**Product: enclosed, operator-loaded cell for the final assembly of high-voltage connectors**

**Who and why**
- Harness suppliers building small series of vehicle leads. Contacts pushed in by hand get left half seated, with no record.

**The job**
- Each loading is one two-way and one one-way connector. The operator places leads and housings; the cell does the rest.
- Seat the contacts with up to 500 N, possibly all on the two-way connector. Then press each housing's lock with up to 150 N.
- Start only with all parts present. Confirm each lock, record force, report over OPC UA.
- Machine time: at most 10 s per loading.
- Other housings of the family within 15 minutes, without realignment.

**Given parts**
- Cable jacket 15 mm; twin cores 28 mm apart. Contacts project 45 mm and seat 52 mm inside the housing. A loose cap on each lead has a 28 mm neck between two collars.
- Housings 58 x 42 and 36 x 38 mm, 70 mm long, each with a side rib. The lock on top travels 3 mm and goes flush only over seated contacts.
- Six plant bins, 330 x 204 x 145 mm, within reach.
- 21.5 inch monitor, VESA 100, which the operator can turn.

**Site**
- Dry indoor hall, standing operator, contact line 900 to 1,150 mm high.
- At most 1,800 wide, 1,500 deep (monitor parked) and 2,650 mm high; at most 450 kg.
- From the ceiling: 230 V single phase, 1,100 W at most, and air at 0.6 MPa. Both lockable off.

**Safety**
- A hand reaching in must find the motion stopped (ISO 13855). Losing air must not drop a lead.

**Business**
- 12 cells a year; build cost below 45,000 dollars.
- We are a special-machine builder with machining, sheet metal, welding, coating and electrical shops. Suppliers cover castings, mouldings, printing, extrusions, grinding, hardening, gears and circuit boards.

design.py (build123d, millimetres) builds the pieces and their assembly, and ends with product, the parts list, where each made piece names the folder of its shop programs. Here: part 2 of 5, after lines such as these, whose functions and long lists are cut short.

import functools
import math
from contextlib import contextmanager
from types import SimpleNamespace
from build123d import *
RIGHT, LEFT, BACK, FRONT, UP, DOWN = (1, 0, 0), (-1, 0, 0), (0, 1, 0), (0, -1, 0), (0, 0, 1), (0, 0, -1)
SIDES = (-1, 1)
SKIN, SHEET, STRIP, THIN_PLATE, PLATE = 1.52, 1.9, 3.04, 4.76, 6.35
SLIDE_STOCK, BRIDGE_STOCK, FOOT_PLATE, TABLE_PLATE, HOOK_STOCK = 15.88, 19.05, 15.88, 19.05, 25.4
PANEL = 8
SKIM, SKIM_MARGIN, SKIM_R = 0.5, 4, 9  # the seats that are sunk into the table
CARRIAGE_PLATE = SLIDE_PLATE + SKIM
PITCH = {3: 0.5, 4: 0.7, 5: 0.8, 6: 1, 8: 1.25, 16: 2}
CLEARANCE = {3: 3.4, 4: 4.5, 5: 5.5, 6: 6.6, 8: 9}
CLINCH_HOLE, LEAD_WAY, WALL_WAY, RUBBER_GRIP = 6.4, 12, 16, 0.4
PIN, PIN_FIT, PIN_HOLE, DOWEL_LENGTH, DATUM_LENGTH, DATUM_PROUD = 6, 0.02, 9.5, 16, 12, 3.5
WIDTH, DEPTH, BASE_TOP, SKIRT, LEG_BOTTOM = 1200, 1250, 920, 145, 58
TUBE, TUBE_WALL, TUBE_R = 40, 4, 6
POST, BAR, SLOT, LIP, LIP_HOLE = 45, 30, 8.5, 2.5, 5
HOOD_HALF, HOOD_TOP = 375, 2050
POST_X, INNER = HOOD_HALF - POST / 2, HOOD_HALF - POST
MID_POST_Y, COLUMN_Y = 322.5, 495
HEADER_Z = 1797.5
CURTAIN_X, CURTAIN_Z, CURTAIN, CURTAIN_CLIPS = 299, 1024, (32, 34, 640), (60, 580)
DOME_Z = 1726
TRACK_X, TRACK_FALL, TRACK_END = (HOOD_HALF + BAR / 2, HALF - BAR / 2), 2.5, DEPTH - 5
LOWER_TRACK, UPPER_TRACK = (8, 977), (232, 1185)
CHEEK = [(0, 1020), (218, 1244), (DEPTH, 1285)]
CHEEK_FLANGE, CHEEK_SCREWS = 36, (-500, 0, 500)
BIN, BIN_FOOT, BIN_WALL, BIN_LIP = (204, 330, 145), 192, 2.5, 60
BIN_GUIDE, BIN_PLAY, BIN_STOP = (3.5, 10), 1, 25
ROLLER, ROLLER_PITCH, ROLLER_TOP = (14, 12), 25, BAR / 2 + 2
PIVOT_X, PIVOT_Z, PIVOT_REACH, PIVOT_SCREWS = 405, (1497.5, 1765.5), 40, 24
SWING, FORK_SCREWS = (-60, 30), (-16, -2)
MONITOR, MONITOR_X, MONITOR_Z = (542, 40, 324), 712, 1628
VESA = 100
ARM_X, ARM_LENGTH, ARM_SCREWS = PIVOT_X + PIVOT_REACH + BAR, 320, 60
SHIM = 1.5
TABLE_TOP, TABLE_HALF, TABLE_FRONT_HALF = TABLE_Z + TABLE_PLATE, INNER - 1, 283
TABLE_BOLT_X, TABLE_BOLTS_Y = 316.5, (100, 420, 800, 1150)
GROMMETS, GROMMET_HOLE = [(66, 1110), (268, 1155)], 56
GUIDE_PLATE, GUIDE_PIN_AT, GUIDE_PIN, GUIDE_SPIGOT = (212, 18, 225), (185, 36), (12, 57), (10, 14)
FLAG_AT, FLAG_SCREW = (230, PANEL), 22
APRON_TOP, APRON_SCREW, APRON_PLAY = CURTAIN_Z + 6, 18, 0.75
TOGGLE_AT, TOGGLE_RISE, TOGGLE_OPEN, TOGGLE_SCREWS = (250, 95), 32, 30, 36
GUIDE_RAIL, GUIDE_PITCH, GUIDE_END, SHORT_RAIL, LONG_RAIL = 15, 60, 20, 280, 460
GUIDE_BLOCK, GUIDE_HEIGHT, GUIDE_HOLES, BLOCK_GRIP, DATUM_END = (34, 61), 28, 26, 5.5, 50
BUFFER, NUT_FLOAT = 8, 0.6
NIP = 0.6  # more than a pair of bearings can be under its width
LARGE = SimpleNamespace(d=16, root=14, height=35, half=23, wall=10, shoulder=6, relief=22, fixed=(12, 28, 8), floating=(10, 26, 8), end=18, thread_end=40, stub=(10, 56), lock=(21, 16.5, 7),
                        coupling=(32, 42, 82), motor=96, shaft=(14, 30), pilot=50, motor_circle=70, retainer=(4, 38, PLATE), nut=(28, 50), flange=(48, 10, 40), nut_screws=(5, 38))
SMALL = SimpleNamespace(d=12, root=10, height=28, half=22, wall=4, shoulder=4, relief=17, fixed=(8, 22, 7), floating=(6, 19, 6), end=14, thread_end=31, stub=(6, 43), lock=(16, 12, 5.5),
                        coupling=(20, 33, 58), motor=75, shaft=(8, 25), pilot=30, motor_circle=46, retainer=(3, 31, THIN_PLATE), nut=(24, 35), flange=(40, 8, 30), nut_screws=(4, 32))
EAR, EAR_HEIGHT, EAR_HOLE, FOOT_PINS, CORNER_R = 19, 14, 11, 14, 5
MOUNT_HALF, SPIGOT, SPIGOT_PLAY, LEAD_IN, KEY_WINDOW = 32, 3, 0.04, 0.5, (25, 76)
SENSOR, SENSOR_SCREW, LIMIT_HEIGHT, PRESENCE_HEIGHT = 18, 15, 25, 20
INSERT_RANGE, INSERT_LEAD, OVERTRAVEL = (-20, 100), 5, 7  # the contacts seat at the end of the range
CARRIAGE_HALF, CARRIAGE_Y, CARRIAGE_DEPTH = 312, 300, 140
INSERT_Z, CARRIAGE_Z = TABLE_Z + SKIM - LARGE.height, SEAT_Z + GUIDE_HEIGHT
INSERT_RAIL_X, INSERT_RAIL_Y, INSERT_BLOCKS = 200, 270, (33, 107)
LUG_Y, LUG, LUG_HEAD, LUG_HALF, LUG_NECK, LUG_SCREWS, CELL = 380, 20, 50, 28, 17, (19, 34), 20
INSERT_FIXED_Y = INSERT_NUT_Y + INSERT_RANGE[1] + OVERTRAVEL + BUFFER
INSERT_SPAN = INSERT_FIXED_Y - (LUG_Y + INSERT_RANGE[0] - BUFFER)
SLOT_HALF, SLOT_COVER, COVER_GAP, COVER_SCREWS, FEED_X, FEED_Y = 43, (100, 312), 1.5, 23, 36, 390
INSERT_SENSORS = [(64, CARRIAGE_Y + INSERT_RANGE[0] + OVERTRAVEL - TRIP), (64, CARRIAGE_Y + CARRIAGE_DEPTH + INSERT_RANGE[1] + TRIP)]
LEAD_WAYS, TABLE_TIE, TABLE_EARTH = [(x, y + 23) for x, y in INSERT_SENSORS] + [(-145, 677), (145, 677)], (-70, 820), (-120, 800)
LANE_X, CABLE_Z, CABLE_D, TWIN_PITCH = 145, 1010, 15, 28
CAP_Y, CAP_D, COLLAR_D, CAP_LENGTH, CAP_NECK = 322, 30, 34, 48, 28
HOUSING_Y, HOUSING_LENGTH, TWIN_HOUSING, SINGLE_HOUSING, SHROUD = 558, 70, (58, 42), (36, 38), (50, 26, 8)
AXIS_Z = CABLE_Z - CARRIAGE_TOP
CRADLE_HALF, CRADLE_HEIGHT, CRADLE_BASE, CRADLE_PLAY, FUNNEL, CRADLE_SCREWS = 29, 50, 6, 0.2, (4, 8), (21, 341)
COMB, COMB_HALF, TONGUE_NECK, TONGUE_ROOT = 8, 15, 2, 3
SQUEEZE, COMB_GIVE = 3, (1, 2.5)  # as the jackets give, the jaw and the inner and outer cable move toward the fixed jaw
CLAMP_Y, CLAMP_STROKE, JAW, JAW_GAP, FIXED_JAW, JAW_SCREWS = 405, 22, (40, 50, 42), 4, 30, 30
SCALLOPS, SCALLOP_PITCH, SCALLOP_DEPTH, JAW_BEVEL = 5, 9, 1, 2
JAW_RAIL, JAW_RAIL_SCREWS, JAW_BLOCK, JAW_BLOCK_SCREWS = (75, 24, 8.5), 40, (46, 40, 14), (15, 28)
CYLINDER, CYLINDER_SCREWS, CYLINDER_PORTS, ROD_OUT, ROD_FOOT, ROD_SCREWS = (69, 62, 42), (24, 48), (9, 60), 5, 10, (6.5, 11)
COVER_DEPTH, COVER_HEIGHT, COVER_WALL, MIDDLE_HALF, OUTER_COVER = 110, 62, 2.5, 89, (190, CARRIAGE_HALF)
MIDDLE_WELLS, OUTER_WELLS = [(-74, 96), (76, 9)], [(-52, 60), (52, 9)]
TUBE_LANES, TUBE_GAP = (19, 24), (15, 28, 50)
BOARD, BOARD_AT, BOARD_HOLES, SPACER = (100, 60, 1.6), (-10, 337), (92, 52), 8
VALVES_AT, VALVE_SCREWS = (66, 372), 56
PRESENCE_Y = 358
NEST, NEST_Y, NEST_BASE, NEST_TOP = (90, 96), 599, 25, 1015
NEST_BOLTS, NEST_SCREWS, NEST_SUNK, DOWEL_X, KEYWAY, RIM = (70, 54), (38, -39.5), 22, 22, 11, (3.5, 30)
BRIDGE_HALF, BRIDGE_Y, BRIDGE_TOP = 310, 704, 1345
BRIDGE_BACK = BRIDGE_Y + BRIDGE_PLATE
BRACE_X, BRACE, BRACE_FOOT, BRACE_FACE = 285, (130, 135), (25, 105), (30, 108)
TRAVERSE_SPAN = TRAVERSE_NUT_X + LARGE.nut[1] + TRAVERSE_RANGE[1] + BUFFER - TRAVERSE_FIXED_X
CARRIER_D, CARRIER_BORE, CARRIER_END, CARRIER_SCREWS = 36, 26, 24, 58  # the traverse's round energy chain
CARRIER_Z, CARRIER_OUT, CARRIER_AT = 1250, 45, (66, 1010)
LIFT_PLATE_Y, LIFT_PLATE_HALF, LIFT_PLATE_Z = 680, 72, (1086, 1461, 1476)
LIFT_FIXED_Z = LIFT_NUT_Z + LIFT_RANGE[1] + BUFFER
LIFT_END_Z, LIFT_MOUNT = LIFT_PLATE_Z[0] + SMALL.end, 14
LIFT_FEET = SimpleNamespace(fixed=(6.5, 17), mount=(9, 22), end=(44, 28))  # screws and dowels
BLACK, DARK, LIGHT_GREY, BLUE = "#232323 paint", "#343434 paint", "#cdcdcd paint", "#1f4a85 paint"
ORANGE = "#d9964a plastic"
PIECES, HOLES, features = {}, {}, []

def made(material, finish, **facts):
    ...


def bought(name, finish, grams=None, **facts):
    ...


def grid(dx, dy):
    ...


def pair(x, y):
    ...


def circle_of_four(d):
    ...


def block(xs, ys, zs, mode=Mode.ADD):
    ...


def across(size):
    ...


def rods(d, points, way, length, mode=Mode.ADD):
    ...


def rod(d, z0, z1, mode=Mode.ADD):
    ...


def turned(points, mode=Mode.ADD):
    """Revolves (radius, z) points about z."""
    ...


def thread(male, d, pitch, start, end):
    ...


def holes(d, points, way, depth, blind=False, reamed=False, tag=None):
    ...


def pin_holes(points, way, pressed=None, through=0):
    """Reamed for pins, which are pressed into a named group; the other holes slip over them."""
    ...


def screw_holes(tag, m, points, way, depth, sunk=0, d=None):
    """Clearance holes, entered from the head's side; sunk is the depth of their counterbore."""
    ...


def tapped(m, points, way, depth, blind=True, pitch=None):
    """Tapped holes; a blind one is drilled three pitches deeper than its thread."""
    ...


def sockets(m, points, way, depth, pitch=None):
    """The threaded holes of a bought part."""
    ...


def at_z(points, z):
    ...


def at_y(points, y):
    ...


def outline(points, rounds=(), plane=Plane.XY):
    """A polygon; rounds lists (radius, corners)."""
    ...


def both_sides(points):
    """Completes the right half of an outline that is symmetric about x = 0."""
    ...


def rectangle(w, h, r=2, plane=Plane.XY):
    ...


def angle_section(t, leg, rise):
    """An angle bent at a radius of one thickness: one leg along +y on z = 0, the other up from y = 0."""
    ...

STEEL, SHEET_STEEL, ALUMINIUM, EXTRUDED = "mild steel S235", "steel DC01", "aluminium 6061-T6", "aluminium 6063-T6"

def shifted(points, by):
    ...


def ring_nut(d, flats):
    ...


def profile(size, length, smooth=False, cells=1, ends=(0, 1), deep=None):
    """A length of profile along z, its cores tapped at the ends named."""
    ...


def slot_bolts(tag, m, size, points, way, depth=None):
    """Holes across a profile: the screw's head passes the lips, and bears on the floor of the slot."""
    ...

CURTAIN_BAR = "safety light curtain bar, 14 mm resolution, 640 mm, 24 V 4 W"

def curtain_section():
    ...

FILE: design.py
@bought(CURTAIN_BAR, "#2a1c14 plastic", 25)
def make_curtain_window():
    with BuildPart() as strip:
        block((-CURTAIN[0] / 2, 2 - CURTAIN[0] / 2), across(18), (0, CURTAIN[2]))
    return strip.part


@bought(CURTAIN_BAR, "#222222 plastic", 20)
def make_curtain_cap():
    with BuildPart() as cap:
        extrude(curtain_section(), 26)
        chamfer(cap.edges().group_by(Axis.Z)[-1], 3)
    return cap.part


@made(SHEET_STEEL, BLACK)
def make_curtain_clip():
    with BuildPart() as clip:
        extrude(angle_section(STRIP, INNER - CURTAIN_X + 12, POST - 10), 15, both=True)
        screw_holes("bar", 5, [(0, INNER - CURTAIN_X, 0)], UP, STRIP)
        screw_holes("post", 6, [(0, STRIP, POST / 2)], FRONT, STRIP)
    return clip.part


@made(SHEET_STEEL, BLUE)
def make_header_strip():  # shuts the gap over the light curtain, whose field it laps, and carries the dome
    beam, end = HEADER_Z - POST / 2, CURTAIN_Z + CURTAIN[2] - 6
    with BuildPart() as strip:
        extrude(angle_section(STRIP, beam - end, POST - 10), INNER - 1, both=True)
        holes(30.5, [(0, beam - DOME_Z, 0)], UP, STRIP)
        screw_holes("beam", 6, [(x, STRIP, POST / 2) for x in (-260, 0, 260)], FRONT, STRIP)
    return strip.part


@bought("dome indicator 50 mm, M30, green, 24 V 1 W", "#74cc1e plastic", 60)
def make_dome():
    with BuildPart() as dome:
        with BuildSketch(Plane.XZ):
            with BuildLine():
                Polyline((0, 30), (0, -16), (15, -16), (15, 0), (25, 0), (25, 8))
                RadiusArc((25, 8), (0, 30), -25.2)
            make_face()
        revolve(axis=Axis.Z)
        thread(True, 30, 1.5, (0, 0, 0), (0, 0, -16))
    return dome.part


@bought("panel ring M30 x 1.5", "black plastic", 5)
def make_dome_ring():
    return ring_nut(30, 36)


@bought("cable tie block for 8 mm slots", "black plastic", 5)
def make_tie_block():
    with BuildPart() as tie:
        extrude(rectangle(26, 20, 3), 12)
        block((8.5, 10.5), across(20), (4, 9), Mode.SUBTRACT)
        screw_holes("slot", 6, [(0, 0, 12)], DOWN, 12, 9)
    return tie.part


# ---------------------------------------------------------------- monitor arm

PIVOT = "friction torque hinge for 45 mm profile, 90 degrees, 8 N m"


@bought(PIVOT, "#242424 paint", 260, material="zinc")
def make_pivot_fork():
    back = HOOD_HALF - PIVOT_X
    flank = lambda angle, side, reach: tuple(Vector(reach, side * 11).rotate(Axis.Z, angle))[:2]
    with BuildPart() as fork:
        block((back, 0), across(40), across(POST))
        rod(40, -POST / 2, POST / 2)
        gap = [flank(SWING[0], -1, 0), flank(SWING[0], -1, 60), flank(SWING[1], 1, 60), flank(SWING[1], 1, 0)]
        extrude(outline(gap), 8, both=True, mode=Mode.SUBTRACT)
        rod(22.4, -8, 8, Mode.SUBTRACT)
        rod(10, -8, 8)
        sockets(6, [(back, 0, dz) for dz in FORK_SCREWS], RIGHT, 13)
        sockets(8, [(0, 0, -POST / 2)], UP, 13)
    return fork.part


@bought(PIVOT, "#242424 paint", 150, material="zinc")
def make_pivot_tongue():
    with BuildPart() as tongue:
        rod(22, -8, 8)
        block((0, 24), across(22), across(16))
        block((24, PIVOT_REACH), across(BAR), across(POST))
        rod(10.1, -8, 8, Mode.SUBTRACT)
        sockets(6, [(PIVOT_REACH, 0, s * PIVOT_SCREWS / 2) for s in SIDES], LEFT, 13)
    return tongue.part


@bought("star knob 42 with M8 stud", "#1c1c1c plastic", 35)
def make_knob():
    with BuildPart() as knob:
        turned([(0, 12), (4, 12), (4, 0), (8, 0), (8, -14), (21, -20), (21, -28), (17, -31), (0, -31)])
        with Locations((0, 0, -23)), PolarLocations(25, 7):
            Cylinder(7, 20, mode=Mode.SUBTRACT)
        thread(True, 8, PITCH[8], (0, 0, 0), (0, 0, 12))
    return knob.part


@made(EXTRUDED, "aluminium")
def make_swing_post():
    foot = PIVOT_Z[0] - POST / 2
    with BuildPart() as post:
        profile(BAR, PIVOT_Z[1] - PIVOT_Z[0] + POST, ends=())
        slot_bolts("pivots", 6, BAR, [(BAR / 2, 0, z + s * PIVOT_SCREWS / 2 - foot) for z in PIVOT_Z for s in SIDES], LEFT)
        slot_bolts("arm", 6, BAR, [(-BAR / 2, 0, MONITOR_Z + s * BAR / 2 - foot) for s in SIDES], RIGHT)
    return post.part


@made(EXTRUDED, "aluminium")
def make_monitor_arm():
    with BuildPart() as arm:
        profile(BAR, ARM_LENGTH, cells=2, ends=(0,))
    return arm.part


@made(ALUMINIUM, "aluminium")
def make_vesa_plate():  # VESA MIS-D 100
    with BuildPart() as plate:
        extrude(rectangle(VESA + 24, VESA + 24, 8), PLATE)
        screw_holes("monitor", 4, at_z(grid(VESA, VESA), 0), UP, PLATE)
        screw_holes("arm", 6, at_z(grid(ARM_SCREWS, BAR), PLATE), DOWN, PLATE, 3.5)
    return plate.part


SCREEN = "industrial touch monitor 21.5 inch with code reader, 24 V 25 W, VESA 100"


@bought(SCREEN, "#202020 paint", 4300)
def make_monitor():
    w, t, h = MONITOR
    with BuildPart() as case:
        extrude(rectangle(w, h, 4), t)
        chamfer(case.edges().group_by(Axis.Z)[-1], 2)
        block(across(w - 46), across(h - 50), (t - 3, t), Mode.SUBTRACT)
        extrude(Pos(228, h / 2 - 14) * rectangle(62, 50, 6), -24)
        sockets(4, at_z(grid(VESA, VESA), 0), UP, 10)
    return case.part


@bought(SCREEN, "#f2f2f4 plastic", 600)
def make_screen():
    w, t, h = MONITOR
    with BuildPart() as glass:
        block(across(w - 46), across(h - 50), (t - 3, t - 1))
    return glass.part


# ---------------------------------------------------------------- racks

def along_track(start, y):
    return (y - start[0]) / math.cos(math.radians(TRACK_FALL))


def track_length(start):
    return round(along_track(start, TRACK_END))


def track_bolts(start):
    """(y, z) of the screws that hold an outer track to its cheek."""
    fall = math.radians(TRACK_FALL)
    return [(start[0] + s * math.cos(fall), start[1] + s * math.sin(fall)) for s in (32, track_length(start) / 2, track_length(start) - 60)]


def track(start):
    with BuildPart() as bar:
        profile(BAR, track_length(start), deep=12)
        slot_bolts("posts", 6, BAR, [(BAR / 2, 0, along_track(start, y)) for y in (MID_POST_Y, DEPTH - POST / 2)], LEFT)
    return bar.part


@made(EXTRUDED, "#4a4a4a anodised aluminium")
def make_lower_track():
    return track(LOWER_TRACK)


@made(EXTRUDED, "#4a4a4a anodised aluminium")
def make_upper_track():
    return track(UPPER_TRACK)


def bin_guide(start):
    """Its foot slides into a track's top slot, between the two stops; its rib keeps the bins on the track."""
    (rib, rise), face, neck, under = BIN_GUIDE, (TRACK_X[1] - TRACK_X[0] - BIN_FOOT) / 2 - BIN_PLAY, SLOT / 2 - 0.2, -LIP - 0.2
    foot = [(-neck, 0), (-neck, under), (-6, under), (-6, -5), (6, -5), (6, under), (neck, under), (neck, -0.3)]
    with BuildPart() as strip:
        extrude(outline(foot + [(face, -0.3), (face, rise), (face - rib, rise), (face - rib, 1.5), (-7, 1.5), (-7, 0)]), track_length(start) / 2 - 0.3, both=True)
    return strip.part


GUIDE_STRIP = "ribbed guide strip for 8 mm slots, cut to the length of the "


@bought(GUIDE_STRIP + "lower track", "#2a2a2a plastic", 130, material="PVC")
def make_lower_bin_guide():
    return bin_guide(LOWER_TRACK)


@bought(GUIDE_STRIP + "upper track", "#2a2a2a plastic", 105, material="PVC")
def make_upper_bin_guide():
    return bin_guide(UPPER_TRACK)


def roller_strip(start):
    """Its foot slides into a track's side slot, between the two stops; the rollers carry the bins just clear of the track."""
    (d, width), face, neck, length = ROLLER, BAR / 2, SLOT / 2 - 0.2, track_length(start) - 0.6
    half = [(face - 5, 6), (face - LIP - 0.2, 6), (face - LIP - 0.2, neck), (face, neck)]
    with BuildPart() as strip:
        extrude(outline(half + [(face, face - 1), (face + 3, face - 1), (face + 3, -8), (face, -8)] + [(x, -y) for x, y in reversed(half)]), length / 2, both=True)
        count = int(length // ROLLER_PITCH)
        rods(d, [(face + 3, ROLLER_TOP - d / 2, ROLLER_PITCH * (k - (count - 1) / 2)) for k in range(count)], RIGHT, width)
    return strip.part


ROLLER_STRIP = "roller strip for 8 mm slots, rollers 14 at 25 pitch, cut to the length of the "


@bought(ROLLER_STRIP + "lower track", "#d8c030 plastic", 330, material="acetal (POM)")
def make_lower_rollers():
    return roller_strip(LOWER_TRACK)


@bought(ROLLER_STRIP + "upper track", "#d8c030 plastic", 270, material="acetal (POM)")
def make_upper_rollers():
    return roller_strip(UPPER_TRACK)


@made("stainless steel 304", "stainless steel")
def make_bin_stop():
    x = (TRACK_X[1] - TRACK_X[0]) / 2
    with BuildPart() as stop:
        half = [(x - 18, -10), (x - 18, -15), (x + 14.5, -15), (x + 14.5, BIN_STOP), (x - 18, BIN_STOP), (x - 18, 11)]
        extrude(outline(both_sides(half), [(2, range(12))]), STRIP)
        screw_holes("tracks", 6, [(s * x, 0, STRIP) for s in SIDES], DOWN, STRIP)
    return stop.part


def cheek(side):
    """It lies on its outer face; y is up the machine, x along it."""
    foot = BASE_TOP + SHEET
    flat = lambda points: [(-side * (y - DEPTH / 2), z - foot) for y, z in points]
    with BuildPart() as plate:
        extrude(angle_section(SHEET, 3 * SHEET, CHEEK_FLANGE), DEPTH / 2, both=True)
        extrude(outline(flat([(0, foot + 2 * SHEET), *CHEEK, (DEPTH, foot + 2 * SHEET)]), [(10, [1, 2, 3])]), SHEET)
        screw_holes("tracks", 6, at_z(flat(track_bolts(LOWER_TRACK) + track_bolts(UPPER_TRACK)), 0), UP, SHEET)
        screw_holes("deck", 4, [(x, SHEET, SHEET + TUBE / 2) for x in CHEEK_SCREWS], FRONT, SHEET)
    return plate.part


@made(SHEET_STEEL, BLACK)
def make_left_cheek():
    return cheek(-1)


@made(SHEET_STEEL, BLACK)
def make_right_cheek():
    return cheek(1)


@bought("open-front storage bin 330 x 204 x 145", "#8a99b0 plastic", 480, material="PP")
def make_bin():
    w, length, h = BIN
    with BuildPart() as box:
        extrude(Pos(0, length / 2) * rectangle(BIN_FOOT, length, 10), h)
        extrude(Pos(0, length / 2 + 3, h - 10) * rectangle(w, length - 6, 6), 10)
        for y in (70, 165, 260):
            block(across(w - 4), (y, y + 8), (25, h - 10))
        extrude(Pos(0, length / 2, BIN_WALL) * rectangle(BIN_FOOT - 2 * BIN_WALL, length - 2 * BIN_WALL, 8), h, mode=Mode.SUBTRACT)
        extrude(outline([(-1, h - 28), (44, h + 1), (-1, h + 1)], plane=Plane.YZ), w, both=True, mode=Mode.SUBTRACT)
        extrude(outline(both_sides([(60, BIN_LIP), (66, h - 46), (88, h - 28), (88, h)]), [(8, [0, 7])], Plane.XZ), -12, mode=Mode.SUBTRACT)
        with Locations((0, 0, 30)), GridLocations(14, 0, 9, 1):
            Box(8, 3, 22, mode=Mode.SUBTRACT)
    return box.part


def packing_tray(height):
    extrude(Pos(0, 150) * rectangle(150, 280, 8), height)


@bought("packing tray of shield sleeves", "#c4c0bc paint", 700, prop=True)
def make_sleeve_tray():
    with BuildPart() as tray:
        packing_tray(40)
        sleeves = [(x, y, 40) for x in (-46, 0, 46) for y in range(36, 280, 46)]
        rods(42, sleeves, UP, 44)
        rods(34, sleeves, UP, 44, Mode.SUBTRACT)
    return tray.part


def packed_housings(size, cores, columns, z):
    with Locations(*[(x, y, z + size[1] / 2) for x in columns for y in (15, 95, 175)]):
        add(housing(size, cores))


@bought("packing tray of two-way housings", ORANGE, 520, prop=True)
def make_twin_tray():
    with BuildPart() as tray:
        packing_tray(62)
        packed_housings(TWIN_HOUSING, TWIN_CORES, (-33, 33), 62)
    return tray.part


@bought("packing tray of one-way housings", ORANGE, 480, prop=True)
def make_single_tray():
    with BuildPart() as tray:
        packing_tray(66)
        packed_housings(SINGLE_HOUSING, SINGLE_CORE, (-42, 0, 42), 66)
    return tray.part


# ---------------------------------------------------------------- guides and ball screw drives
# A drive's pieces lie about z, which points to the motor; their feet stand toward -y.

GUIDE = "linear guide size 15, four rows, with end wipers"


def rail_holes(length):
    return range(GUIDE_END, length, GUIDE_PITCH)


def datum_pins(length):
    """(across, along) of the two pins that a master rail is pushed against; the other rail follows it."""
    return [(-(GUIDE_RAIL + PIN) / 2, y) for y in (DATUM_END, length - DATUM_END)]


def rail_section(play=0):
    h, top = GUIDE_RAIL / 2 + play, GUIDE_RAIL + play
    return outline(both_sides([(h, 0), (h, 4), (h - 2, 6), (h - 2, 8), (h, 10), (h, top - 1), (h - 1, top)]), plane=Plane.XZ)


def guide_rail(length):
    with BuildPart() as rail:
        extrude(rail_section(), -length)
        screw_holes("bed", 4, [(0, y, GUIDE_RAIL) for y in rail_holes(length)], DOWN, GUIDE_RAIL, 5)
    return rail.part


@bought(GUIDE, "steel", 400)
def make_short_rail():
    return guide_rail(SHORT_RAIL)


@bought(GUIDE, "steel", 660)
def make_long_rail():
    return guide_rail(LONG_RAIL)


@bought(GUIDE, "#4b4f52 paint", 180)
def make_guide_block():
    w, length = GUIDE_BLOCK
    with BuildPart() as runner:
        block(across(w), across(40), (4.3, GUIDE_HEIGHT))
        block(across(w - 1), across(length), (4.3, GUIDE_HEIGHT - 1))
        extrude(rail_section(0.04), length, both=True, mode=Mode.SUBTRACT)
        sockets(4, at_z(grid(GUIDE_HOLES, GUIDE_HOLES), GUIDE_HEIGHT), DOWN, 5)
    return runner.part


def fixed_length(s):
    return s.wall + 2 * s.fixed[2]


def thrust_length(s):
    """The bearings stand proud of their block, so that the retainer nips them."""
    return fixed_length(s) - NIP


def ball_screw(s, span):
    """z = 0 is the fixed block's face and -span the end block's."""
    seat, end = fixed_length(s), -span - s.shoulder
    tip, journal, stub = end - s.floating[2] - 2, s.floating[0] / 2 + 0.003, s.stub[0] / 2
    with BuildPart() as shaft:
        turned([(0, tip), (journal - 0.5, tip), (journal, tip + 0.5), (journal, end), (s.root / 2, end), (s.root / 2, -span), (s.d / 2, 1 - span), (s.d / 2, -1), (s.root / 2, 0), (s.root / 2, s.wall),
                (s.fixed[0] / 2, s.wall), (s.fixed[0] / 2, s.thread_end - 0.5), (stub, s.thread_end), (stub, s.stub[1] - 0.5), (stub - 0.5, s.stub[1]), (0, s.stub[1])])
        thread(True, s.fixed[0], 1, (0, 0, seat - 2), (0, 0, s.thread_end))
    return shaft.part


def ball_nut(s):
    d, t, flats = s.flange
    with BuildPart() as nut:
        rod(d, -t, 0)
        block(across(d), across(flats), (-t, 0), Mode.INTERSECT)
        rod(s.nut[0], -s.nut[1], -t)
        rod(s.d + 0.1, -s.nut[1], 0, Mode.SUBTRACT)
        screw_holes("flange", s.nut_screws[0], at_z(circle_of_four(s.nut_screws[1]), 0), DOWN, t)
    return nut.part


INSERT_SCREW, TRAVERSE_SCREW, LIFT_SCREW = "ball screw 16 x 5 with flange nut, ends machined", "ball screw 16 x 10 with flange nut, ends machined", "ball screw 12 x 5 with flange nut, ends machined"


@bought(INSERT_SCREW, "steel", 340)
def make_insertion_spindle():
    return ball_screw(LARGE, INSERT_SPAN)


@bought(INSERT_SCREW, "steel", 230)
def make_insertion_nut():
    return ball_nut(LARGE)


@bought(TRAVERSE_SCREW, "steel", 600)
def make_traverse_spindle():
    return ball_screw(LARGE, TRAVERSE_SPAN)


@bought(TRAVERSE_SCREW, "steel", 230)
def make_traverse_nut():
    return ball_nut(LARGE)


@bought(LIFT_SCREW, "steel", 230)
def make_lift_spindle():
    return ball_screw(SMALL, LIFT_FIXED_Z - LIFT_END_Z)


@bought(LIFT_SCREW, "steel", 130)
def make_lift_nut():
    return ball_nut(SMALL)


def bearing_ring(size, outer):
    bore, d, width = size
    parting = bore + 0.32 * (d - bore)
    with BuildPart() as ring:
        rod(d if outer else parting, 0, width)
        rod(parting + 0.6 if outer else bore, 0, width, Mode.SUBTRACT)
        if outer:
            chamfer(ring.edges().filter_by(GeomType.CIRCLE).group_by(SortBy.RADIUS)[-1], 0.3)
    return ring.part


THRUST_BEARING, LIFT_BEARING = "angular-contact ball bearing 7001, 12 x 28 x 8, sealed", "angular-contact ball bearing 708, 8 x 22 x 7, sealed"


@bought(THRUST_BEARING, "steel", 14)
def make_thrust_bearing_outer():
    return bearing_ring(LARGE.fixed, True)


@bought(THRUST_BEARING, "steel", 7)
def make_thrust_bearing_inner():
    return bearing_ring(LARGE.fixed, False)


@bought("BEARING 6000", "steel")
def make_end_bearing_outer():
    return bearing_ring(LARGE.floating, True)


@bought("BEARING 6000", "steel")
def make_end_bearing_inner():
    return bearing_ring(LARGE.floating, False)


@bought(LIFT_BEARING, "steel", 8)
def make_lift_bearing_outer():
    return bearing_ring(SMALL.fixed, True)


@bought(LIFT_BEARING, "steel", 4)
def make_lift_bearing_inner():
    return bearing_ring(SMALL.fixed, False)


@bought("BEARING 626", "steel")
def make_lift_end_bearing_outer():
    return bearing_ring(SMALL.floating, True)


@bought("BEARING 626", "steel")
def make_lift_end_bearing_inner():
    return bearing_ring(SMALL.floating, False)


def lock_nut(s):
    d, nose, reach = s.lock
    h = reach + 6
    with BuildPart() as nut:
        turned([(0, 0), (nose / 2, 0), (nose / 2, reach), (d / 2, reach), (d / 2, h), (0, h)])
        block(across(d - 2), across(d - 2), (0, h), Mode.INTERSECT)
        sockets(s.fixed[0], [(0, 0, 0)], UP, h, 1)
    return nut.part


@bought("precision bearing locknut M12 x 1", "blackened steel", 14)
def make_locknut():
    return lock_nut(LARGE)


@bought("precision bearing locknut M8 x 1", "blackened steel", 8)
def make_lift_locknut():
    return lock_nut(SMALL)


def coupling(s):
    d, z0, z1 = s.coupling
    hub = (z1 - z0) * 0.3
    with BuildPart() as bellows:
        rod(d, z0, z1)
        for k in range(4):
            z = z0 + hub + (z1 - z0 - 2 * hub) * k / 3.5
            turned([(d * 0.38, z), (d, z), (d, z + hub / 6), (d * 0.38, z + hub / 6)], Mode.SUBTRACT)
        rod(s.stub[0], z0, (z0 + z1) / 2, Mode.SUBTRACT)
        rod(s.shaft[0], (z0 + z1) / 2, z1, Mode.SUBTRACT)
        for zs in ((z0, z0 + hub - 1), (z1 - hub + 1, z1)):
            block((0, d), across(1), zs, Mode.SUBTRACT)
    return bellows.part


@bought("bellows coupling 10 to 14 with clamp hubs, 4.5 N m", "aluminium", 60)
def make_coupling():
    return coupling(LARGE)


@bought("bellows coupling 6 to 8 with clamp hubs, 1.5 N m", "aluminium", 16)
def make_lift_coupling():
    return coupling(SMALL)


def servo(length):
    """A 60 mm servo: 50 pilot, 70 bolt circle; its flange face is z = 0."""
    with BuildPart() as motor:
        extrude(rectangle(60, 60, 5), 7)
        with BuildSketch(Plane.XY.offset(7)) as stator:
            Rectangle(60, 60)
            chamfer(stator.vertices(), 19)
        extrude(amount=length - 29)
        rod(54, length - 22, length)
        block(across(22), (24, 42), (length - 50, length - 26))
        block(across(18), (22, 40), (length - 20, length - 2))
        rod(LARGE.pilot - SPIGOT_PLAY, -SPIGOT, 0)
        rod(LARGE.shaft[0] + 0.1, -3, 30, Mode.SUBTRACT)
        screw_holes("flange", 5, at_z(circle_of_four(LARGE.motor_circle), 7), DOWN, 7)
    return motor.part


def rotor(s):
    with BuildPart() as shaft:
        rod(s.shaft[0], -s.shaft[1], 30)
        chamfer(shaft.edges().group_by(Axis.Z)[0], 0.5)
    return shaft.part


INSERT_SERVO = "AC servo motor 400 W, 1.27 N m, 3000 rpm, 200 V 2.8 A, absolute encoder"
TRAVERSE_SERVO = "AC servo motor 200 W, 0.64 N m, 3000 rpm, 200 V 1.5 A, absolute encoder"
LIFT_SERVO = "AC servo motor 100 W, 0.32 N m, 3000 rpm, 200 V 1.1 A, absolute encoder, 24 V brake"


@bought(INSERT_SERVO, "#1e1e1e paint", 1230)
def make_insertion_motor():
    return servo(120)


@bought(INSERT_SERVO, "steel", 70)
def make_insertion_rotor():
    return rotor(LARGE)


@bought(TRAVERSE_SERVO, "#1e1e1e paint", 830)
def make_traverse_motor():
    return servo(100)


@bought(TRAVERSE_SERVO, "steel", 70)
def make_traverse_rotor():
    return rotor(LARGE)


@bought(LIFT_SERVO, "#242424 paint", 680)
def make_lift_motor():  # 30 pilot, 46 bolt circle
    with BuildPart() as motor:
        with BuildSketch() as stator:
            Rectangle(52, 52)
            chamfer(stator.vertices(), 5)
        extrude(amount=76)
        extrude(rectangle(38, 38, 6, Plane.XY.offset(76)), 30)
        rod(SMALL.pilot - SPIGOT_PLAY, -2.5, 0)
        rod(SMALL.shaft[0] + 0.1, -2.5, 30, Mode.SUBTRACT)
        sockets(4, at_z(circle_of_four(SMALL.motor_circle), 0), UP, 9)
    return motor.part


@bought(LIFT_SERVO, "steel", 20)
def make_lift_rotor():
    return rotor(SMALL)


def footed(half, thickness):
    """A support with two screw ears and two dowels at its foot."""
    foot = -LARGE.height
    extrude(outline(both_sides([(half + EAR, foot), (half + EAR, foot + EAR_HEIGHT), (half, foot + EAR_HEIGHT), (half, half)]), [(CORNER_R, [2, 5]), (3, [3, 4])]), thickness)
    screw_holes("foot", 6, at_y(pair(half + EAR_HOLE, thickness / 2), foot + EAR_HEIGHT), FRONT, EAR_HEIGHT)
    pin_holes(at_y(pair(FOOT_PINS, thickness / 2), foot), BACK)


def seat(d, top, depth, relief=0):
    """A bored H7 seat with its lead-in; the relief goes on through its shoulder."""
    if relief:
        rod(relief, 0, top, Mode.SUBTRACT)
    turned([(0, top - depth), (d / 2, top - depth), (d / 2, top - LEAD_IN), (d / 2 + LEAD_IN, top), (0, top)], Mode.SUBTRACT)
    features.append(dict(at=(0, 0, top), way=DOWN, seat=d, depth=depth, relief=relief, tag=None))


def thrust_seat(s):
    top = thrust_length(s)
    seat(s.fixed[1], top, top - s.wall, s.relief)
    tapped(s.retainer[0], at_z(circle_of_four(s.retainer[1]), top), DOWN, 2.7 * s.retainer[0])


def end_seat(s):
    """Deeper than its bearing, whose outer ring floats in it and takes no thrust."""
    seat(s.floating[1], s.end, s.end - s.shoulder + 1, s.relief - 2)


MOUNT_Z = thrust_length(LARGE) - SPIGOT


@made(ALUMINIUM, "aluminium")
def make_thrust_block():
    """Its spigot, cut in one set-up with the bearing seat, centres the motor mount."""
    r, top = (LARGE.pilot - SPIGOT_PLAY) / 2, thrust_length(LARGE)
    with BuildPart() as support:
        footed(MOUNT_HALF, MOUNT_Z)
        turned([(0, MOUNT_Z), (r, MOUNT_Z), (r, top - LEAD_IN), (r - LEAD_IN, top), (0, top)])
        thrust_seat(LARGE)
        tapped(5, at_z(circle_of_four(LARGE.motor_circle), MOUNT_Z), DOWN, 12)
    return support.part


@made(ALUMINIUM, "aluminium")
def make_end_block():
    with BuildPart() as support:
        footed(LARGE.half, LARGE.end)
        end_seat(LARGE)
    return support.part


@made(ALUMINIUM, "aluminium")
def make_motor_mount():
    """A lantern round the coupling: one bore takes the thrust block's spigot and the motor's. The window lets a key reach the coupling."""
    t = LARGE.motor - MOUNT_Z
    with BuildPart() as mount:
        extrude(rectangle(2 * MOUNT_HALF, 2 * MOUNT_HALF, 3), t)
        seat(LARGE.pilot, t, t)
        screw_holes(None, 5, at_z(circle_of_four(LARGE.motor_circle), t), DOWN, t, d=8)  # wide, for their depth
        holes(KEY_WINDOW[0], [(0, MOUNT_HALF, KEY_WINDOW[1] - MOUNT_Z)], FRONT, 11)
    return mount.part


def lift_support(half, top, thickness, feet):
    extrude(outline(both_sides([(half, -SMALL.height), (half, top)]), [(3, [1, 2])]), thickness)
    tapped(5, at_y(pair(feet[0], thickness / 2), -SMALL.height), BACK, 10.5)
    pin_holes(at_y(pair(feet[1], thickness / 2), -SMALL.height), BACK)


@made(ALUMINIUM, "aluminium")
def make_lift_thrust_block():
    with BuildPart() as support:
        lift_support(SMALL.half, SMALL.half, thrust_length(SMALL), LIFT_FEET.fixed)
        thrust_seat(SMALL)
    return support.part


@made(ALUMINIUM, "#dcdcdc anodised aluminium")
def make_lift_end_block():
    with BuildPart() as support:
        lift_support(LIFT_PLATE_HALF - 6, 14, SMALL.end, LIFT_FEET.end)
        end_seat(SMALL)
    return support.part


@made(ALUMINIUM, "#dcdcdc anodised aluminium")
def make_lift_motor_mount():
    with BuildPart() as mount:
        lift_support(SMALL.height, SMALL.height, LIFT_MOUNT, LIFT_FEET.mount)
        seat(SMALL.pilot, LIFT_MOUNT, LIFT_MOUNT)
        screw_holes("motor", 4, at_z(circle_of_four(SMALL.motor_circle), 0), UP, LIFT_MOUNT)
    return mount.part


def retainer(s):
    m, circle, t = s.retainer
    with BuildPart() as plate:
        rod(circle + 10, 0, t)
        holes(s.relief + 1, [(0, 0, t)], DOWN, t)
        screw_holes("block", m, at_z(circle_of_four(circle), t), DOWN, t)
    return plate.part


@made("stainless steel 304", "stainless steel")
def make_retainer():
    return retainer(LARGE)

@made("stainless steel 304", "stainless steel")
def make_lift_retainer():
    return retainer(SMALL)


def buffer(d, bore):
    with BuildPart() as ring:
        rod(d, 0, BUFFER)
        rod(bore, 0, BUFFER, Mode.SUBTRACT)
    return ring.part


@bought("urethane buffer ring 28 x 18 x 8", "#d0b030 plastic", 4, material="TPU")
def make_buffer():
    return buffer(28, 18)


@bought("urethane buffer ring 23 x 14 x 8", "#d0b030 plastic", 3, material="TPU")
def make_lift_buffer():
    return buffer(23, 14)


def proximity_sensor(height):
    with BuildPart() as sensor:
        extrude(rectangle(SENSOR, SENSOR, 2), height)
        block(across(SENSOR - 4), (0, SENSOR_SCREW + 6), (0, 4))
        screw_holes("foot", 4, [(0, SENSOR_SCREW, 4)], DOWN, 4)
        with BuildSketch(), Locations((0, SENSOR_SCREW)):  # the slot sets where it trips
            SlotCenterToCenter(5, CLEARANCE[4])
        extrude(amount=4, mode=Mode.SUBTRACT)
    return sensor.part


@bought("inductive limit sensor 18 x 18, turnable head, 8 mm on all metals, 24 V 10 mA", "#8a7a28 plastic", 25)
def make_sensor():
    return proximity_sensor(LIMIT_HEIGHT)


@bought("capacitive cable sensor 18 x 18, 8 mm, 24 V 10 mA", "#8a7a28 plastic", 22)
def make_cable_sensor():
    return proximity_sensor(PRESENCE_HEIGHT)


def support_feet(span):
    """(across, along) of the screws that hold a large drive's two supports."""
    return pair(MOUNT_HALF + EAR_HOLE, MOUNT_Z / 2) + pair(LARGE.half + EAR_HOLE, -span - LARGE.end / 2)


def support_pins(span):
    return pair(FOOT_PINS, MOUNT_Z / 2) + pair(FOOT_PINS, -span - LARGE.end / 2)


def block_screws(centres):
    return [p for centre in centres for p in shifted(grid(GUIDE_HOLES, GUIDE_HOLES), centre)]


# ---------------------------------------------------------------- table and insertion stage

LUG_MID = LUG_Y + LUG_HEAD / 2
NESTS = [(s * LANE_X, NEST_Y) for s in SIDES]
DOWELS = [(-DOWEL_X, 0), (DOWEL_X, 0)]
TABLE_BOLTS = [p for y in TABLE_BOLTS_Y for p in pair(TABLE_BOLT_X, y)]


def skim_outline(x, half, front, rear):
    """The corners of a sunk seat, a margin larger than what stands in it."""
    return shifted(both_sides([(half + SKIM_MARGIN, front - SKIM_MARGIN), (half + SKIM_MARGIN, rear + SKIM_MARGIN)]), (x, 0))


RAIL_SEATS = [skim_outline(s * INSERT_RAIL_X, GUIDE_RAIL / 2 + PIN, INSERT_RAIL_Y, INSERT_RAIL_Y + SHORT_RAIL) for s in SIDES]
BRIDGE_SEATS = [skim_outline(0, BRIDGE_HALF, BRIDGE_Y, BRIDGE_BACK), *[skim_outline(s * BRACE_X, TABLE_PLATE / 2, BRIDGE_Y, BRIDGE_BACK + BRACE[0]) for s in SIDES]]
DRIVE_SEAT = skim_outline(0, MOUNT_HALF + EAR, INSERT_FIXED_Y - INSERT_SPAN - LARGE.end, INSERT_FIXED_Y + MOUNT_Z)  # under both supports


@made(ALUMINIUM, "#b4b4b8 anodised aluminium")
def make_table():
    t, rear = TABLE_PLATE, DEPTH - POST - 1
    mirrored = lambda points: [(s * x, y) for x, y in points for s in SIDES]
    with BuildPart() as table:
        extrude(outline(both_sides([(TABLE_FRONT_HALF, 0), (TABLE_FRONT_HALF, POST + 1), (TABLE_HALF, POST + 1), (TABLE_HALF, rear)]), [(2, range(8))]), t)
        first, last = LUG_Y + INSERT_RANGE[0] - 4, LUG_Y + LUG_HEAD + INSERT_RANGE[1] + OVERTRAVEL + 4
        extrude(Pos(0, (first + last) / 2) * rectangle(2 * SLOT_HALF, last - first, 6), t, mode=Mode.SUBTRACT)
        for corners in RAIL_SEATS + BRIDGE_SEATS:
            extrude(outline(corners, [(SKIM_R, range(4))], Plane.XY.offset(t)), -SKIM, mode=Mode.SUBTRACT)
        extrude(outline(DRIVE_SEAT, [(SKIM_R, range(4))]), SKIM, mode=Mode.SUBTRACT)
        rods(GROMMET_HOLE, at_z(GROMMETS, 0), UP, t, Mode.SUBTRACT)
        rods(CARRIER_BORE + 5, [(*CARRIER_AT, 0)], UP, t, Mode.SUBTRACT)
        tapped(8, at_z(TABLE_BOLTS, 0), UP, t, blind=False)
        tapped(6, at_z(shifted(support_feet(INSERT_SPAN), (0, INSERT_FIXED_Y)), SKIM) + [(*TABLE_TIE, 0)], UP, 13)
        pin_holes(at_z(shifted(support_pins(INSERT_SPAN), (0, INSERT_FIXED_Y)), SKIM), UP, "supports")
        pin_holes(at_z(shifted(datum_pins(SHORT_RAIL), (-INSERT_RAIL_X, INSERT_RAIL_Y)), t - SKIM), DOWN, "datum")
        pin_holes(at_z(pair(BRACE_X, BRIDGE_BACK + sum(BRACE_FOOT) / 2), t - SKIM), DOWN, "bridge")
        tapped(4, [(*TABLE_EARTH, 0)], UP, 10)
        holes(LEAD_WAY, at_z(LEAD_WAYS, t), DOWN, t, tag="leads")
        screw_holes("braces", 8, at_z(mirrored([(BRACE_X, BRIDGE_BACK + y) for y in BRACE_FOOT]), 0), UP, t - SKIM)
        tapped(4, at_z(mirrored([(INSERT_RAIL_X, INSERT_RAIL_Y + y) for y in rail_holes(SHORT_RAIL)]), t - SKIM), DOWN, 12)
        small = [(x + SENSOR_SCREW, y) for x, y in INSERT_SENSORS]
        tapped(4, at_z(small + mirrored([(FLAG_AT[0], FLAG_AT[1] + FLAG_SCREW)]), t), DOWN, 12)
        tapped(5, at_z(mirrored([(TOGGLE_AT[0], TOGGLE_AT[1] + s * TOGGLE_SCREWS / 2) for s in SIDES]), t), DOWN, 12)
        tapped(6, at_z([p for nest in NESTS for p in shifted(grid(*NEST_BOLTS), nest)] + shifted(pair(CARRIER_SCREWS / 2, 0), CARRIER_AT), t), DOWN, 13)
        holes(8.02, at_z([p for nest in NESTS for p in shifted(DOWELS, nest)], t), DOWN, t, reamed=True)
        holes(GUIDE_SPIGOT[0] + 0.5, at_z(mirrored([GUIDE_PIN_AT]), t), DOWN, t)
    return table.part


@bought("laminated shim washer 24 x 9 x 1.5, peels in steps of 0.05", "stainless steel", 4, material="stainless steel 304")
def make_shim():  # each is peeled to its gap, so that the welded frame can't twist the table
    with BuildPart() as shim:
        rod(24, 0, SHIM)
        rod(CLEARANCE[8], 0, SHIM, Mode.SUBTRACT)
    return shim.part


@bought("rubber grommet for a 56 mm hole", "black rubber", 22, material="rubber EPDM")
def make_grommet():
    return bush(GROMMET_HOLE, GROMMET_HOLE - 4, TABLE_PLATE)


@made("stainless steel 304", "stainless steel")
def make_guide_plate():
    half, front, rear = GUIDE_PLATE
    with BuildPart() as plate:
        extrude(Pos(0, (front + rear) / 2) * rectangle(2 * half, rear - front, 6), STRIP)
        holes(GUIDE_SPIGOT[0] + 0.2, [(s * GUIDE_PIN_AT[0], GUIDE_PIN_AT[1], STRIP) for s in SIDES], DOWN, STRIP)
    return plate.part


GUIDE_PIN_PROFILE = [(GUIDE_SPIGOT[0] / 2 - 0.7, -GUIDE_SPIGOT[1]), (GUIDE_SPIGOT[0] / 2, 2 - GUIDE_SPIGOT[1]), (GUIDE_SPIGOT[0] / 2, 0), (GUIDE_PIN[0] / 2, 0), (GUIDE_PIN[0] / 2, GUIDE_PIN[1] - 3), (GUIDE_PIN[0] / 2 - 1.5, GUIDE_PIN[1])]


@made("stainless steel 304", "stainless steel")
def make_guide_pin():
    with BuildPart() as pin:
        turned([(0, -GUIDE_SPIGOT[1]), *GUIDE_PIN_PROFILE, (0, GUIDE_PIN[1])])
    return pin.part


@made(SHEET_STEEL, "#d9cf3a paint")
def make_warning_flag():
    with BuildPart() as flag:
        extrude(angle_section(STRIP, FLAG_SCREW + 9, 20), 11, both=True)
        extrude(outline([(-24, 20), (24, 20), (0, 60)], [(4, range(3))], Plane.XZ), -STRIP)
        screw_holes("table", 4, [(0, FLAG_SCREW, STRIP)], DOWN, STRIP)
        holes(CLINCH_HOLE, [(0, STRIP, APRON_SCREW)], FRONT, STRIP, tag="clinch")
    return flag.part


TWIN_CORES, SINGLE_CORE = (-TWIN_PITCH / 2, TWIN_PITCH / 2), (0,)
CORES = {-1: TWIN_CORES, 1: SINGLE_CORE}  # the left lane is the twin


def trough(d, span, play, floor, top):
    """A funnelled U that a cable or a cap drops into; span is the distance between an oval's centres."""
    half = (d + span) / 2 + play
    return outline(both_sides([(half, floor), (half, top - FUNNEL[1]), (half + FUNNEL[0], top)]), [(d / 2, [0, 5])])


@made("PC", "clear")
def make_apron():  # shuts the gap under the light curtain, and carries the leads' tails
    top, bar, edge = APRON_TOP - TABLE_TOP, CURTAIN_X - CURTAIN[0] / 2 - 2, INNER - 1
    ear, gusset = CURTAIN_Z - 28 - TABLE_TOP, 30
    with BuildPart() as apron:
        extrude(outline(both_sides([(edge - gusset, 0), (edge, gusset), (edge, ear), (bar, ear), (bar, top)]), [(4, range(10))]), PANEL)
        for x in [side * LANE_X + core for side in SIDES for core in CORES[side]]:
            extrude(Pos(x, 0) * trough(CABLE_D, 0, APRON_PLAY, CABLE_Z - CABLE_D / 2 - TABLE_TOP - 0.15, top), PANEL, mode=Mode.SUBTRACT)
        screw_holes("flags", 5, at_z(pair(FLAG_AT[0], APRON_SCREW), PANEL), DOWN, PANEL, d=6.5)
    return apron.part


TOGGLE = "vertical toggle clamp 900 N, self-locking over centre"
TOGGLE_NOSE = STRIP - TOGGLE_RISE


def toggle_lever_outline():
    """The pivot is the origin; the nose bears on the guide plate."""
    return outline([(9, -8), (9, 8), (-19, 40), (-19, 84), (-31, 84), (-31, 36), (-12, 8), (-42, 2), (-56, -6), (-56, TOGGLE_NOSE), (-44, TOGGLE_NOSE), (-44, -9)], plane=Plane.XZ)


@bought(TOGGLE, "zinc steel", 90)
def make_toggle_base():
    with BuildPart() as base:
        block((-14, 24), across(TOGGLE_SCREWS + 14), (-TOGGLE_RISE, 3 - TOGGLE_RISE))
        block((-12, 24), across(16), (-TOGGLE_RISE, 20))
        block((-12, 0), across(8.2), (-16, 20), Mode.SUBTRACT)
        rods(25, [(0, -4.1, 0)], BACK, 8.2, Mode.SUBTRACT)
        extrude(Rot(0, TOGGLE_OPEN, 0) * toggle_lever_outline(), 4.1, both=True, mode=Mode.SUBTRACT)
        rods(6, [(0, -8, 0)], BACK, 16)
        screw_holes("table", 5, [(0, s * TOGGLE_SCREWS / 2, 3 - TOGGLE_RISE) for s in SIDES], DOWN, 3)
    return base.part


@bought(TOGGLE, "zinc steel", 110)
def make_toggle_lever():
    with BuildPart() as lever:
        extrude(toggle_lever_outline(), 4, both=True)
        rods(6.1, [(0, -4, 0)], BACK, 8, Mode.SUBTRACT)
    return lever.part


@bought(TOGGLE, "#5a2622 plastic", 40)
def make_toggle_grip():
    with BuildPart() as grip:
        rods(27, [(-25, 0, 74)], UP, 105)
        fillet(grip.edges().filter_by(GeomType.CIRCLE), 4)
        block((-31, -19), across(8), (74, 84), Mode.SUBTRACT)
    return grip.part


def lane(side):
    """Distance from the middle to the faces of a lane's fixed jaw and of its moving jaw."""
    half = CORES[side][-1]
    return LANE_X - half - CABLE_D / 2, LANE_X + half + JAW_GAP


JAW_BLOCK_X = JAW_GAP + JAW_BLOCK[0] / 2  # from the moving jaw's face
ROD_REACH = ROD_FOOT + CLAMP_STROKE + ROD_OUT


def jaw_rail_x(side):
    return lane(side)[1] + JAW_BLOCK_X + CLAMP_STROKE / 2 + 1


def cylinder_x(side):
    return lane(side)[1] + JAW[0] + ROD_REACH


CYLINDER_HOLES = shifted(grid(*CYLINDER_SCREWS), (CYLINDER[0] / 2, 0))


def cylinder_screws(side):
    return [(side * (cylinder_x(side) + x), CLAMP_Y + y) for x, y in CYLINDER_HOLES]


def cradle_screws(side):
    return pair(CORES[side][-1] + CRADLE_SCREWS[0], CRADLE_SCREWS[1])


OUTER_COVER_X = sum(OUTER_COVER) / 2


@made(STEEL, "zinc steel")
def make_carriage():
    t = CARRIAGE_PLATE
    local = lambda points: at_z(shifted(points, (0, -CARRIAGE_Y)), t)
    with BuildPart() as plate:
        extrude(Pos(0, CARRIAGE_DEPTH / 2) * rectangle(2 * CARRIAGE_HALF, CARRIAGE_DEPTH, 3), t)
        screw_holes("blocks", 4, at_z(block_screws([(s * INSERT_RAIL_X, y) for s in SIDES for y in INSERT_BLOCKS]), t), DOWN, t, t - BLOCK_GRIP)
        screw_holes("lug", 6, local(shifted(grid(*LUG_SCREWS), (0, LUG_MID))), DOWN, t, 6.5)
        pin_holes(local(pair(LUG_SCREWS[0] / 2, LUG_MID)), DOWN, through=t)
        holes(LEAD_WAY, local(pair(FEED_X, FEED_Y)), DOWN, t)
        jaws = [(s * (lane(s)[0] - FIXED_JAW + 10), CLAMP_Y + k * JAW_SCREWS / 2) for s in SIDES for k in SIDES]
        tapped(5, local(jaws + cylinder_screws(-1) + cylinder_screws(1)), DOWN, t, blind=False)
        wells = MIDDLE_WELLS + [(s * (OUTER_COVER_X + x), y) for s in SIDES for x, y in OUTER_WELLS]
        units = [(s * (LANE_X + SENSOR_SCREW), PRESENCE_Y) for s in SIDES] + shifted([(0, s * VALVE_SCREWS / 2) for s in SIDES], VALVES_AT)
        for s in SIDES:
            units += shifted(cradle_screws(s), (s * LANE_X, 0)) + shifted(pair(JAW_RAIL_SCREWS / 2, CLAMP_Y), (s * jaw_rail_x(s), 0))
        tapped(4, at_z(wells, t) + local(units), DOWN, t, blind=False)
        tapped(3, local(shifted(grid(*BOARD_HOLES), BOARD_AT)), DOWN, 8)
    return plate.part


@made(ALUMINIUM, "aluminium")
def make_lug():  # its head reaches back over the load cell, so that two rows of screws take the push's moment
    top, step = CARRIAGE_Z - INSERT_Z, TABLE_TOP + COVER_GAP - INSERT_Z
    middle = LUG - LUG_HEAD / 2
    with BuildPart() as lug:
        extrude(Pos(0, 0, LUG) * outline(both_sides([(LUG_NECK, -top), (LUG_NECK, -step), (LUG_HALF, -step), (LUG_HALF, LUG_HALF)]), [(8, [3, 4])]), -LUG_HEAD)
        block(across(2 * LUG_HALF), across(2 * LUG_HALF), (LUG - LUG_HEAD, 0), Mode.SUBTRACT)
        seat(LARGE.nut[0] + 1, LUG, LUG)
        screw_holes("cell", 5, at_z(circle_of_four(LARGE.nut_screws[1]), LUG), DOWN, LUG)
        tapped(6, at_y(shifted(grid(*LUG_SCREWS), (0, middle)), -top), BACK, 15.5)
        pin_holes(at_y(pair(LUG_SCREWS[0] / 2, middle), -top), BACK, "carriage")
        tapped(4, at_y(pair(COVER_SCREWS, middle), -step), BACK, 10)
    return lug.part


@bought("ring load cell 5 kN with amplifier, 24 V 30 mA", "stainless steel", 220)
def make_load_cell():
    with BuildPart() as cell:
        turned([(14.5, 0), (26, 0), (26, 8), (24.5, 8), (24.5, 12), (26, 12), (26, CELL), (14.5, CELL)])
        sockets(5, at_z(circle_of_four(LARGE.nut_screws[1]), 0), UP, 8)
        sockets(5, at_z(circle_of_four(LARGE.nut_screws[1]), CELL), DOWN, 8)
    return cell.part


@made("stainless steel 304", "stainless steel")
def make_slot_cover():
    with BuildPart() as cover:
        extrude(rectangle(*SLOT_COVER, 6), SKIN)
        extrude(rectangle(2 * LUG_NECK + 2.4, LUG_HEAD + 2, 1), SKIN, mode=Mode.SUBTRACT)
        screw_holes("lug", 4, [(s * COVER_SCREWS, 0, SKIN) for s in SIDES], DOWN, SKIN)
        holes(LEAD_WAY, at_z(pair(FEED_X, FEED_Y - LUG_MID), SKIN), DOWN, SKIN, tag="leads")
    return cover.part


def cradle(side):
    """It carries a lead while the clamp is open: the cap's neck in a seat between its collars, the cables in two combs and on a bed between the jaws."""
    cores = CORES[side]
    half, neck, bed, h = cores[-1], CAP_NECK / 2 - 0.5, AXIS_Z - CABLE_D / 2, CRADLE_HEIGHT
    front, rear = (CLAMP_Y + s * (JAW[1] / 2 + 2) for s in SIDES)
    upright = lambda section, x, y: Pos(x, y) * Rot(90, 0, 0) * section
    with BuildPart() as part:
        extrude(Pos(0, CAP_Y) * outline(both_sides([(neck, 0), (neck, h - 20), (neck - FUNNEL[0], h)]), plane=Plane.YZ), half + CRADLE_HALF, both=True)
        block(across(2 * (half + CRADLE_HALF)), (CAP_Y, front), (0, CRADLE_BASE))
        block((side * (0.5 - half - CABLE_D / 2), side * (half + JAW_GAP - SQUEEZE - 0.5)), (front, rear), (0, bed))
        for ys in ((front - COMB, front), (rear, rear + COMB)):
            block(across(2 * (half + COMB_HALF)), ys, (0, h))
        extrude(upright(trough(CAP_D, 2 * half, CRADLE_PLAY, AXIS_Z - CAP_D / 2, h), 0, CAP_Y), CAP_NECK / 2, both=True, mode=Mode.SUBTRACT)
        for x, give in zip(cores[::side], COMB_GIVE):
            extrude(upright(trough(CABLE_D, give, CRADLE_PLAY, bed, h), x - side * give / 2, CLAMP_Y), JAW[1] / 2 + COMB + 3, both=True, mode=Mode.SUBTRACT)
        if half:  # a tongue on a thin neck hands the jaw's force on from one cable to the other
            face = half - CABLE_D / 2 - CRADLE_PLAY
            block(across(half), (front, rear), (TONGUE_ROOT, bed), Mode.SUBTRACT)
            tongue = [(TONGUE_NECK / 2, TONGUE_ROOT), (TONGUE_NECK / 2, bed - 1), (face, bed + 3), (face, JAW[2] - 6), (2, JAW[2])]
            extrude(upright(outline(both_sides(tongue)), 0, CLAMP_Y), JAW[1] / 2, both=True)
        block(across(2 * (half + CRADLE_HALF)), [CARRIAGE_Y + y for y in TUBE_GAP[:2]], (0, 10), Mode.SUBTRACT)
        block((-side * (SENSOR / 2 + 1), side * (SENSOR_SCREW + 7)), [PRESENCE_Y + y for y in across(SENSOR + 2)], (0, CRADLE_BASE), Mode.SUBTRACT)
        screw_holes("carriage", 4, at_z(cradle_screws(side), CRADLE_BASE), DOWN, CRADLE_BASE)
    return part.part


@made("PA12", "#ececec plastic")
def make_twin_cradle():
    return cradle(-1)


@made("PA12", "#2a2a2a plastic")
def make_single_cradle():
    return cradle(1)


def fixed_jaw():
    """Its face is x = 0; the ribs between its scallops bite the cable's jacket just behind the contact."""
    _, length, h = JAW
    with BuildPart() as part:
        block((0, FIXED_JAW), across(length), (0, h))
        chamfer(part.edges().group_by(Axis.Z)[-1], JAW_BEVEL)
        rods(CABLE_D, [(SCALLOP_DEPTH - CABLE_D / 2, SCALLOP_PITCH * (k - (SCALLOPS - 1) / 2), 0) for k in range(SCALLOPS)], UP, h, Mode.SUBTRACT)
        screw_holes("carriage", 5, [(FIXED_JAW - 10, s * JAW_SCREWS / 2, h) for s in SIDES], DOWN, h, 12)
    return part.part


def moving_jaw():
    """Its face is x = 0; the groove fits the cable, and holds it down."""
    (w, length, h), floor = JAW, JAW_BLOCK[2]
    with BuildPart() as part:
        block((0, w), across(length), (floor, h))
        rods(CABLE_D, [(-JAW_GAP, -length / 2, AXIS_Z)], BACK, length, Mode.SUBTRACT)
        screw_holes("block", 3, at_z(shifted(grid(*JAW_BLOCK_SCREWS), (JAW_BLOCK_X, 0)), h), DOWN, h - floor, 12)
        tapped(4, [(w - ROD_SCREWS[0], s * ROD_SCREWS[1] / 2, h) for s in SIDES], DOWN, 11.5)
    return part.part


@made(ALUMINIUM, "#ececec anodised aluminium")
def make_fixed_jaw():
    return fixed_jaw()


@made(ALUMINIUM, "#ececec anodised aluminium")
def make_moving_jaw():
    return moving_jaw()


@made(ALUMINIUM, "#2a2a2a anodised aluminium", folder="fixed_jaw")
def make_black_fixed_jaw():
    return fixed_jaw()


@made(ALUMINIUM, "#2a2a2a anodised aluminium", folder="moving_jaw")
def make_black_moving_jaw():
    return moving_jaw()


JAW_GUIDE = "wide miniature linear guide size 12, 5.6 kN"  # it takes the insertion force, so that the piston rod only pushes


@bought(JAW_GUIDE, "steel", 110)
def make_jaw_rail():
    length, w, h = JAW_RAIL
    with BuildPart() as rail:
        block(across(length), across(w), (0, h))
        for s in SIDES:
            block(across(length), (s * w / 2, s * (w / 2 - 1.5)), (4.5, 6.5), Mode.SUBTRACT)
        screw_holes("bed", 4, at_z(pair(JAW_RAIL_SCREWS / 2, 0), h), DOWN, h, 4.5)
    return rail.part


@bought(JAW_GUIDE, "#4b4f52 paint", 70)
def make_jaw_block():
    (length, w, h), (_, rail_w, rail_h), play = JAW_BLOCK, JAW_RAIL, 0.04
    with BuildPart() as runner:
        block(across(length), across(w), (3.4, h))
        block(across(length), across(rail_w + 2 * play), (0, rail_h + play), Mode.SUBTRACT)
        for s in SIDES:
            block(across(length), (s * w / 2, s * (rail_w / 2 - 1.5 + play)), (4.5 + play, 6.5 - play))
        sockets(3, at_z(grid(*JAW_BLOCK_SCREWS), h), DOWN, 4.5)
    return runner.part


# 3 of the stroke is in hand when the jaw grips. The origin is on the rod, in the body's front face.
AIR_CYLINDER = "side-mounted compact air cylinder 32 x 25, 480 N at 0.6 MPa, with floating foot joint, two flow controls and two slot sensors"
ROD_D, ROD_IN, FLOW_CONTROL = 12, 40, (14, 20)


@bought(AIR_CYLINDER, "aluminium", 380)
def make_cylinder():
    length, w, h = CYLINDER
    with BuildPart() as body:
        extrude(rectangle(w, h, 2, Plane.YZ), length)
        rods(FLOW_CONTROL[0], [(x, -w / 2, 0) for x in CYLINDER_PORTS], FRONT, FLOW_CONTROL[1])
        rods(ROD_D + 0.1, [(0, 0, 0)], RIGHT, ROD_IN + CLAMP_STROKE, Mode.SUBTRACT)
        screw_holes(None, 5, at_z(CYLINDER_HOLES, h / 2), DOWN, h)
    return body.part


@bought(AIR_CYLINDER, "steel", 130)
def make_cylinder_slide():
    jaw_top, width = JAW[2] - CYLINDER[2] / 2, 2 * ROD_SCREWS[1] - 1
    with BuildPart() as slide:
        block((-ROD_REACH, ROD_FOOT - ROD_REACH), across(width), (-ROD_D / 2, jaw_top))
        block((-ROD_REACH - 12, ROD_FOOT - ROD_REACH), across(width), (jaw_top, jaw_top + 6))
        rods(ROD_D, [(ROD_FOOT - ROD_REACH, 0, 0)], RIGHT, ROD_REACH - ROD_FOOT + ROD_IN)
        screw_holes("jaw", 4, [(-ROD_REACH - ROD_SCREWS[0], s * ROD_SCREWS[1] / 2, jaw_top + 6) for s in SIDES], DOWN, 6)
    return slide.part


def cover(half, depth, wells):
    """A shell, open below, with screw wells."""
    extrude(Pos(0, depth / 2) * rectangle(2 * half, depth, 3), COVER_HEIGHT)
    extrude(Pos(0, depth / 2) * rectangle(2 * (half - COVER_WALL), depth - 2 * COVER_WALL, 1), COVER_HEIGHT - COVER_WALL, mode=Mode.SUBTRACT)
    rods(13, at_z(wells, 0), UP, COVER_HEIGHT)
    screw_holes("carriage", 4, at_z(wells, COVER_HEIGHT), DOWN, COVER_HEIGHT, COVER_HEIGHT - 4)


@made("PA12", "#1f4a85 plastic")
def make_middle_cover():
    with BuildPart() as shell:
        cover(MIDDLE_HALF, COVER_DEPTH, MIDDLE_WELLS)
        for s in SIDES:
            block((s * MIDDLE_HALF, s * (MIDDLE_HALF - COVER_WALL)), TUBE_GAP[::2], (0, 16), Mode.SUBTRACT)
    return shell.part


def outer_cover(side):
    half = OUTER_COVER[1] - OUTER_COVER_X
    inner_wall = (-side * half, -side * (half - 2 * COVER_WALL))
    with BuildPart() as shell:
        cover(half, CARRIAGE_DEPTH, [(side * x, y) for x, y in OUTER_WELLS])
        block(inner_wall, [CLAMP_Y - CARRIAGE_Y + y for y in across(JAW[1] + 4)], (0, JAW[2] + 12), Mode.SUBTRACT)
        block(inner_wall, TUBE_GAP[:2], (0, 12), Mode.SUBTRACT)
    return shell.part


@made("PA12", "#1f4a85 plastic")
def make_left_cover():
    return outer_cover(-1)


@made("PA12", "#1f4a85 plastic")
def make_right_cover():
    return outer_cover(1)


@made("FR4", "green")
def make_board():  # switches the clamp valves and gathers the carriage's sensors
    with BuildPart() as board:
        extrude(rectangle(*BOARD[:2], 2), BOARD[2])
        rods(3.2, at_z(grid(*BOARD_HOLES), 0), UP, BOARD[2], Mode.SUBTRACT)
        features.extend(dict(at=p, way=DOWN, d=3.2, depth=BOARD[2], sunk=0, tag="spacers") for p in at_z(grid(*BOARD_HOLES), BOARD[2]))
    return board.part


@bought("hexagon spacer M3 x 8, male and female", "brass", 2)
def make_spacer():
    with BuildPart() as spacer:
        with BuildSketch():
            RegularPolygon(2.75, 6, major_radius=False)
        extrude(amount=SPACER)
        rod(3, -6, 0)
        thread(True, 3, PITCH[3], (0, 0, 0), (0, 0, -6))
        sockets(3, [(0, 0, SPACER)], DOWN, 6)
    return spacer.part
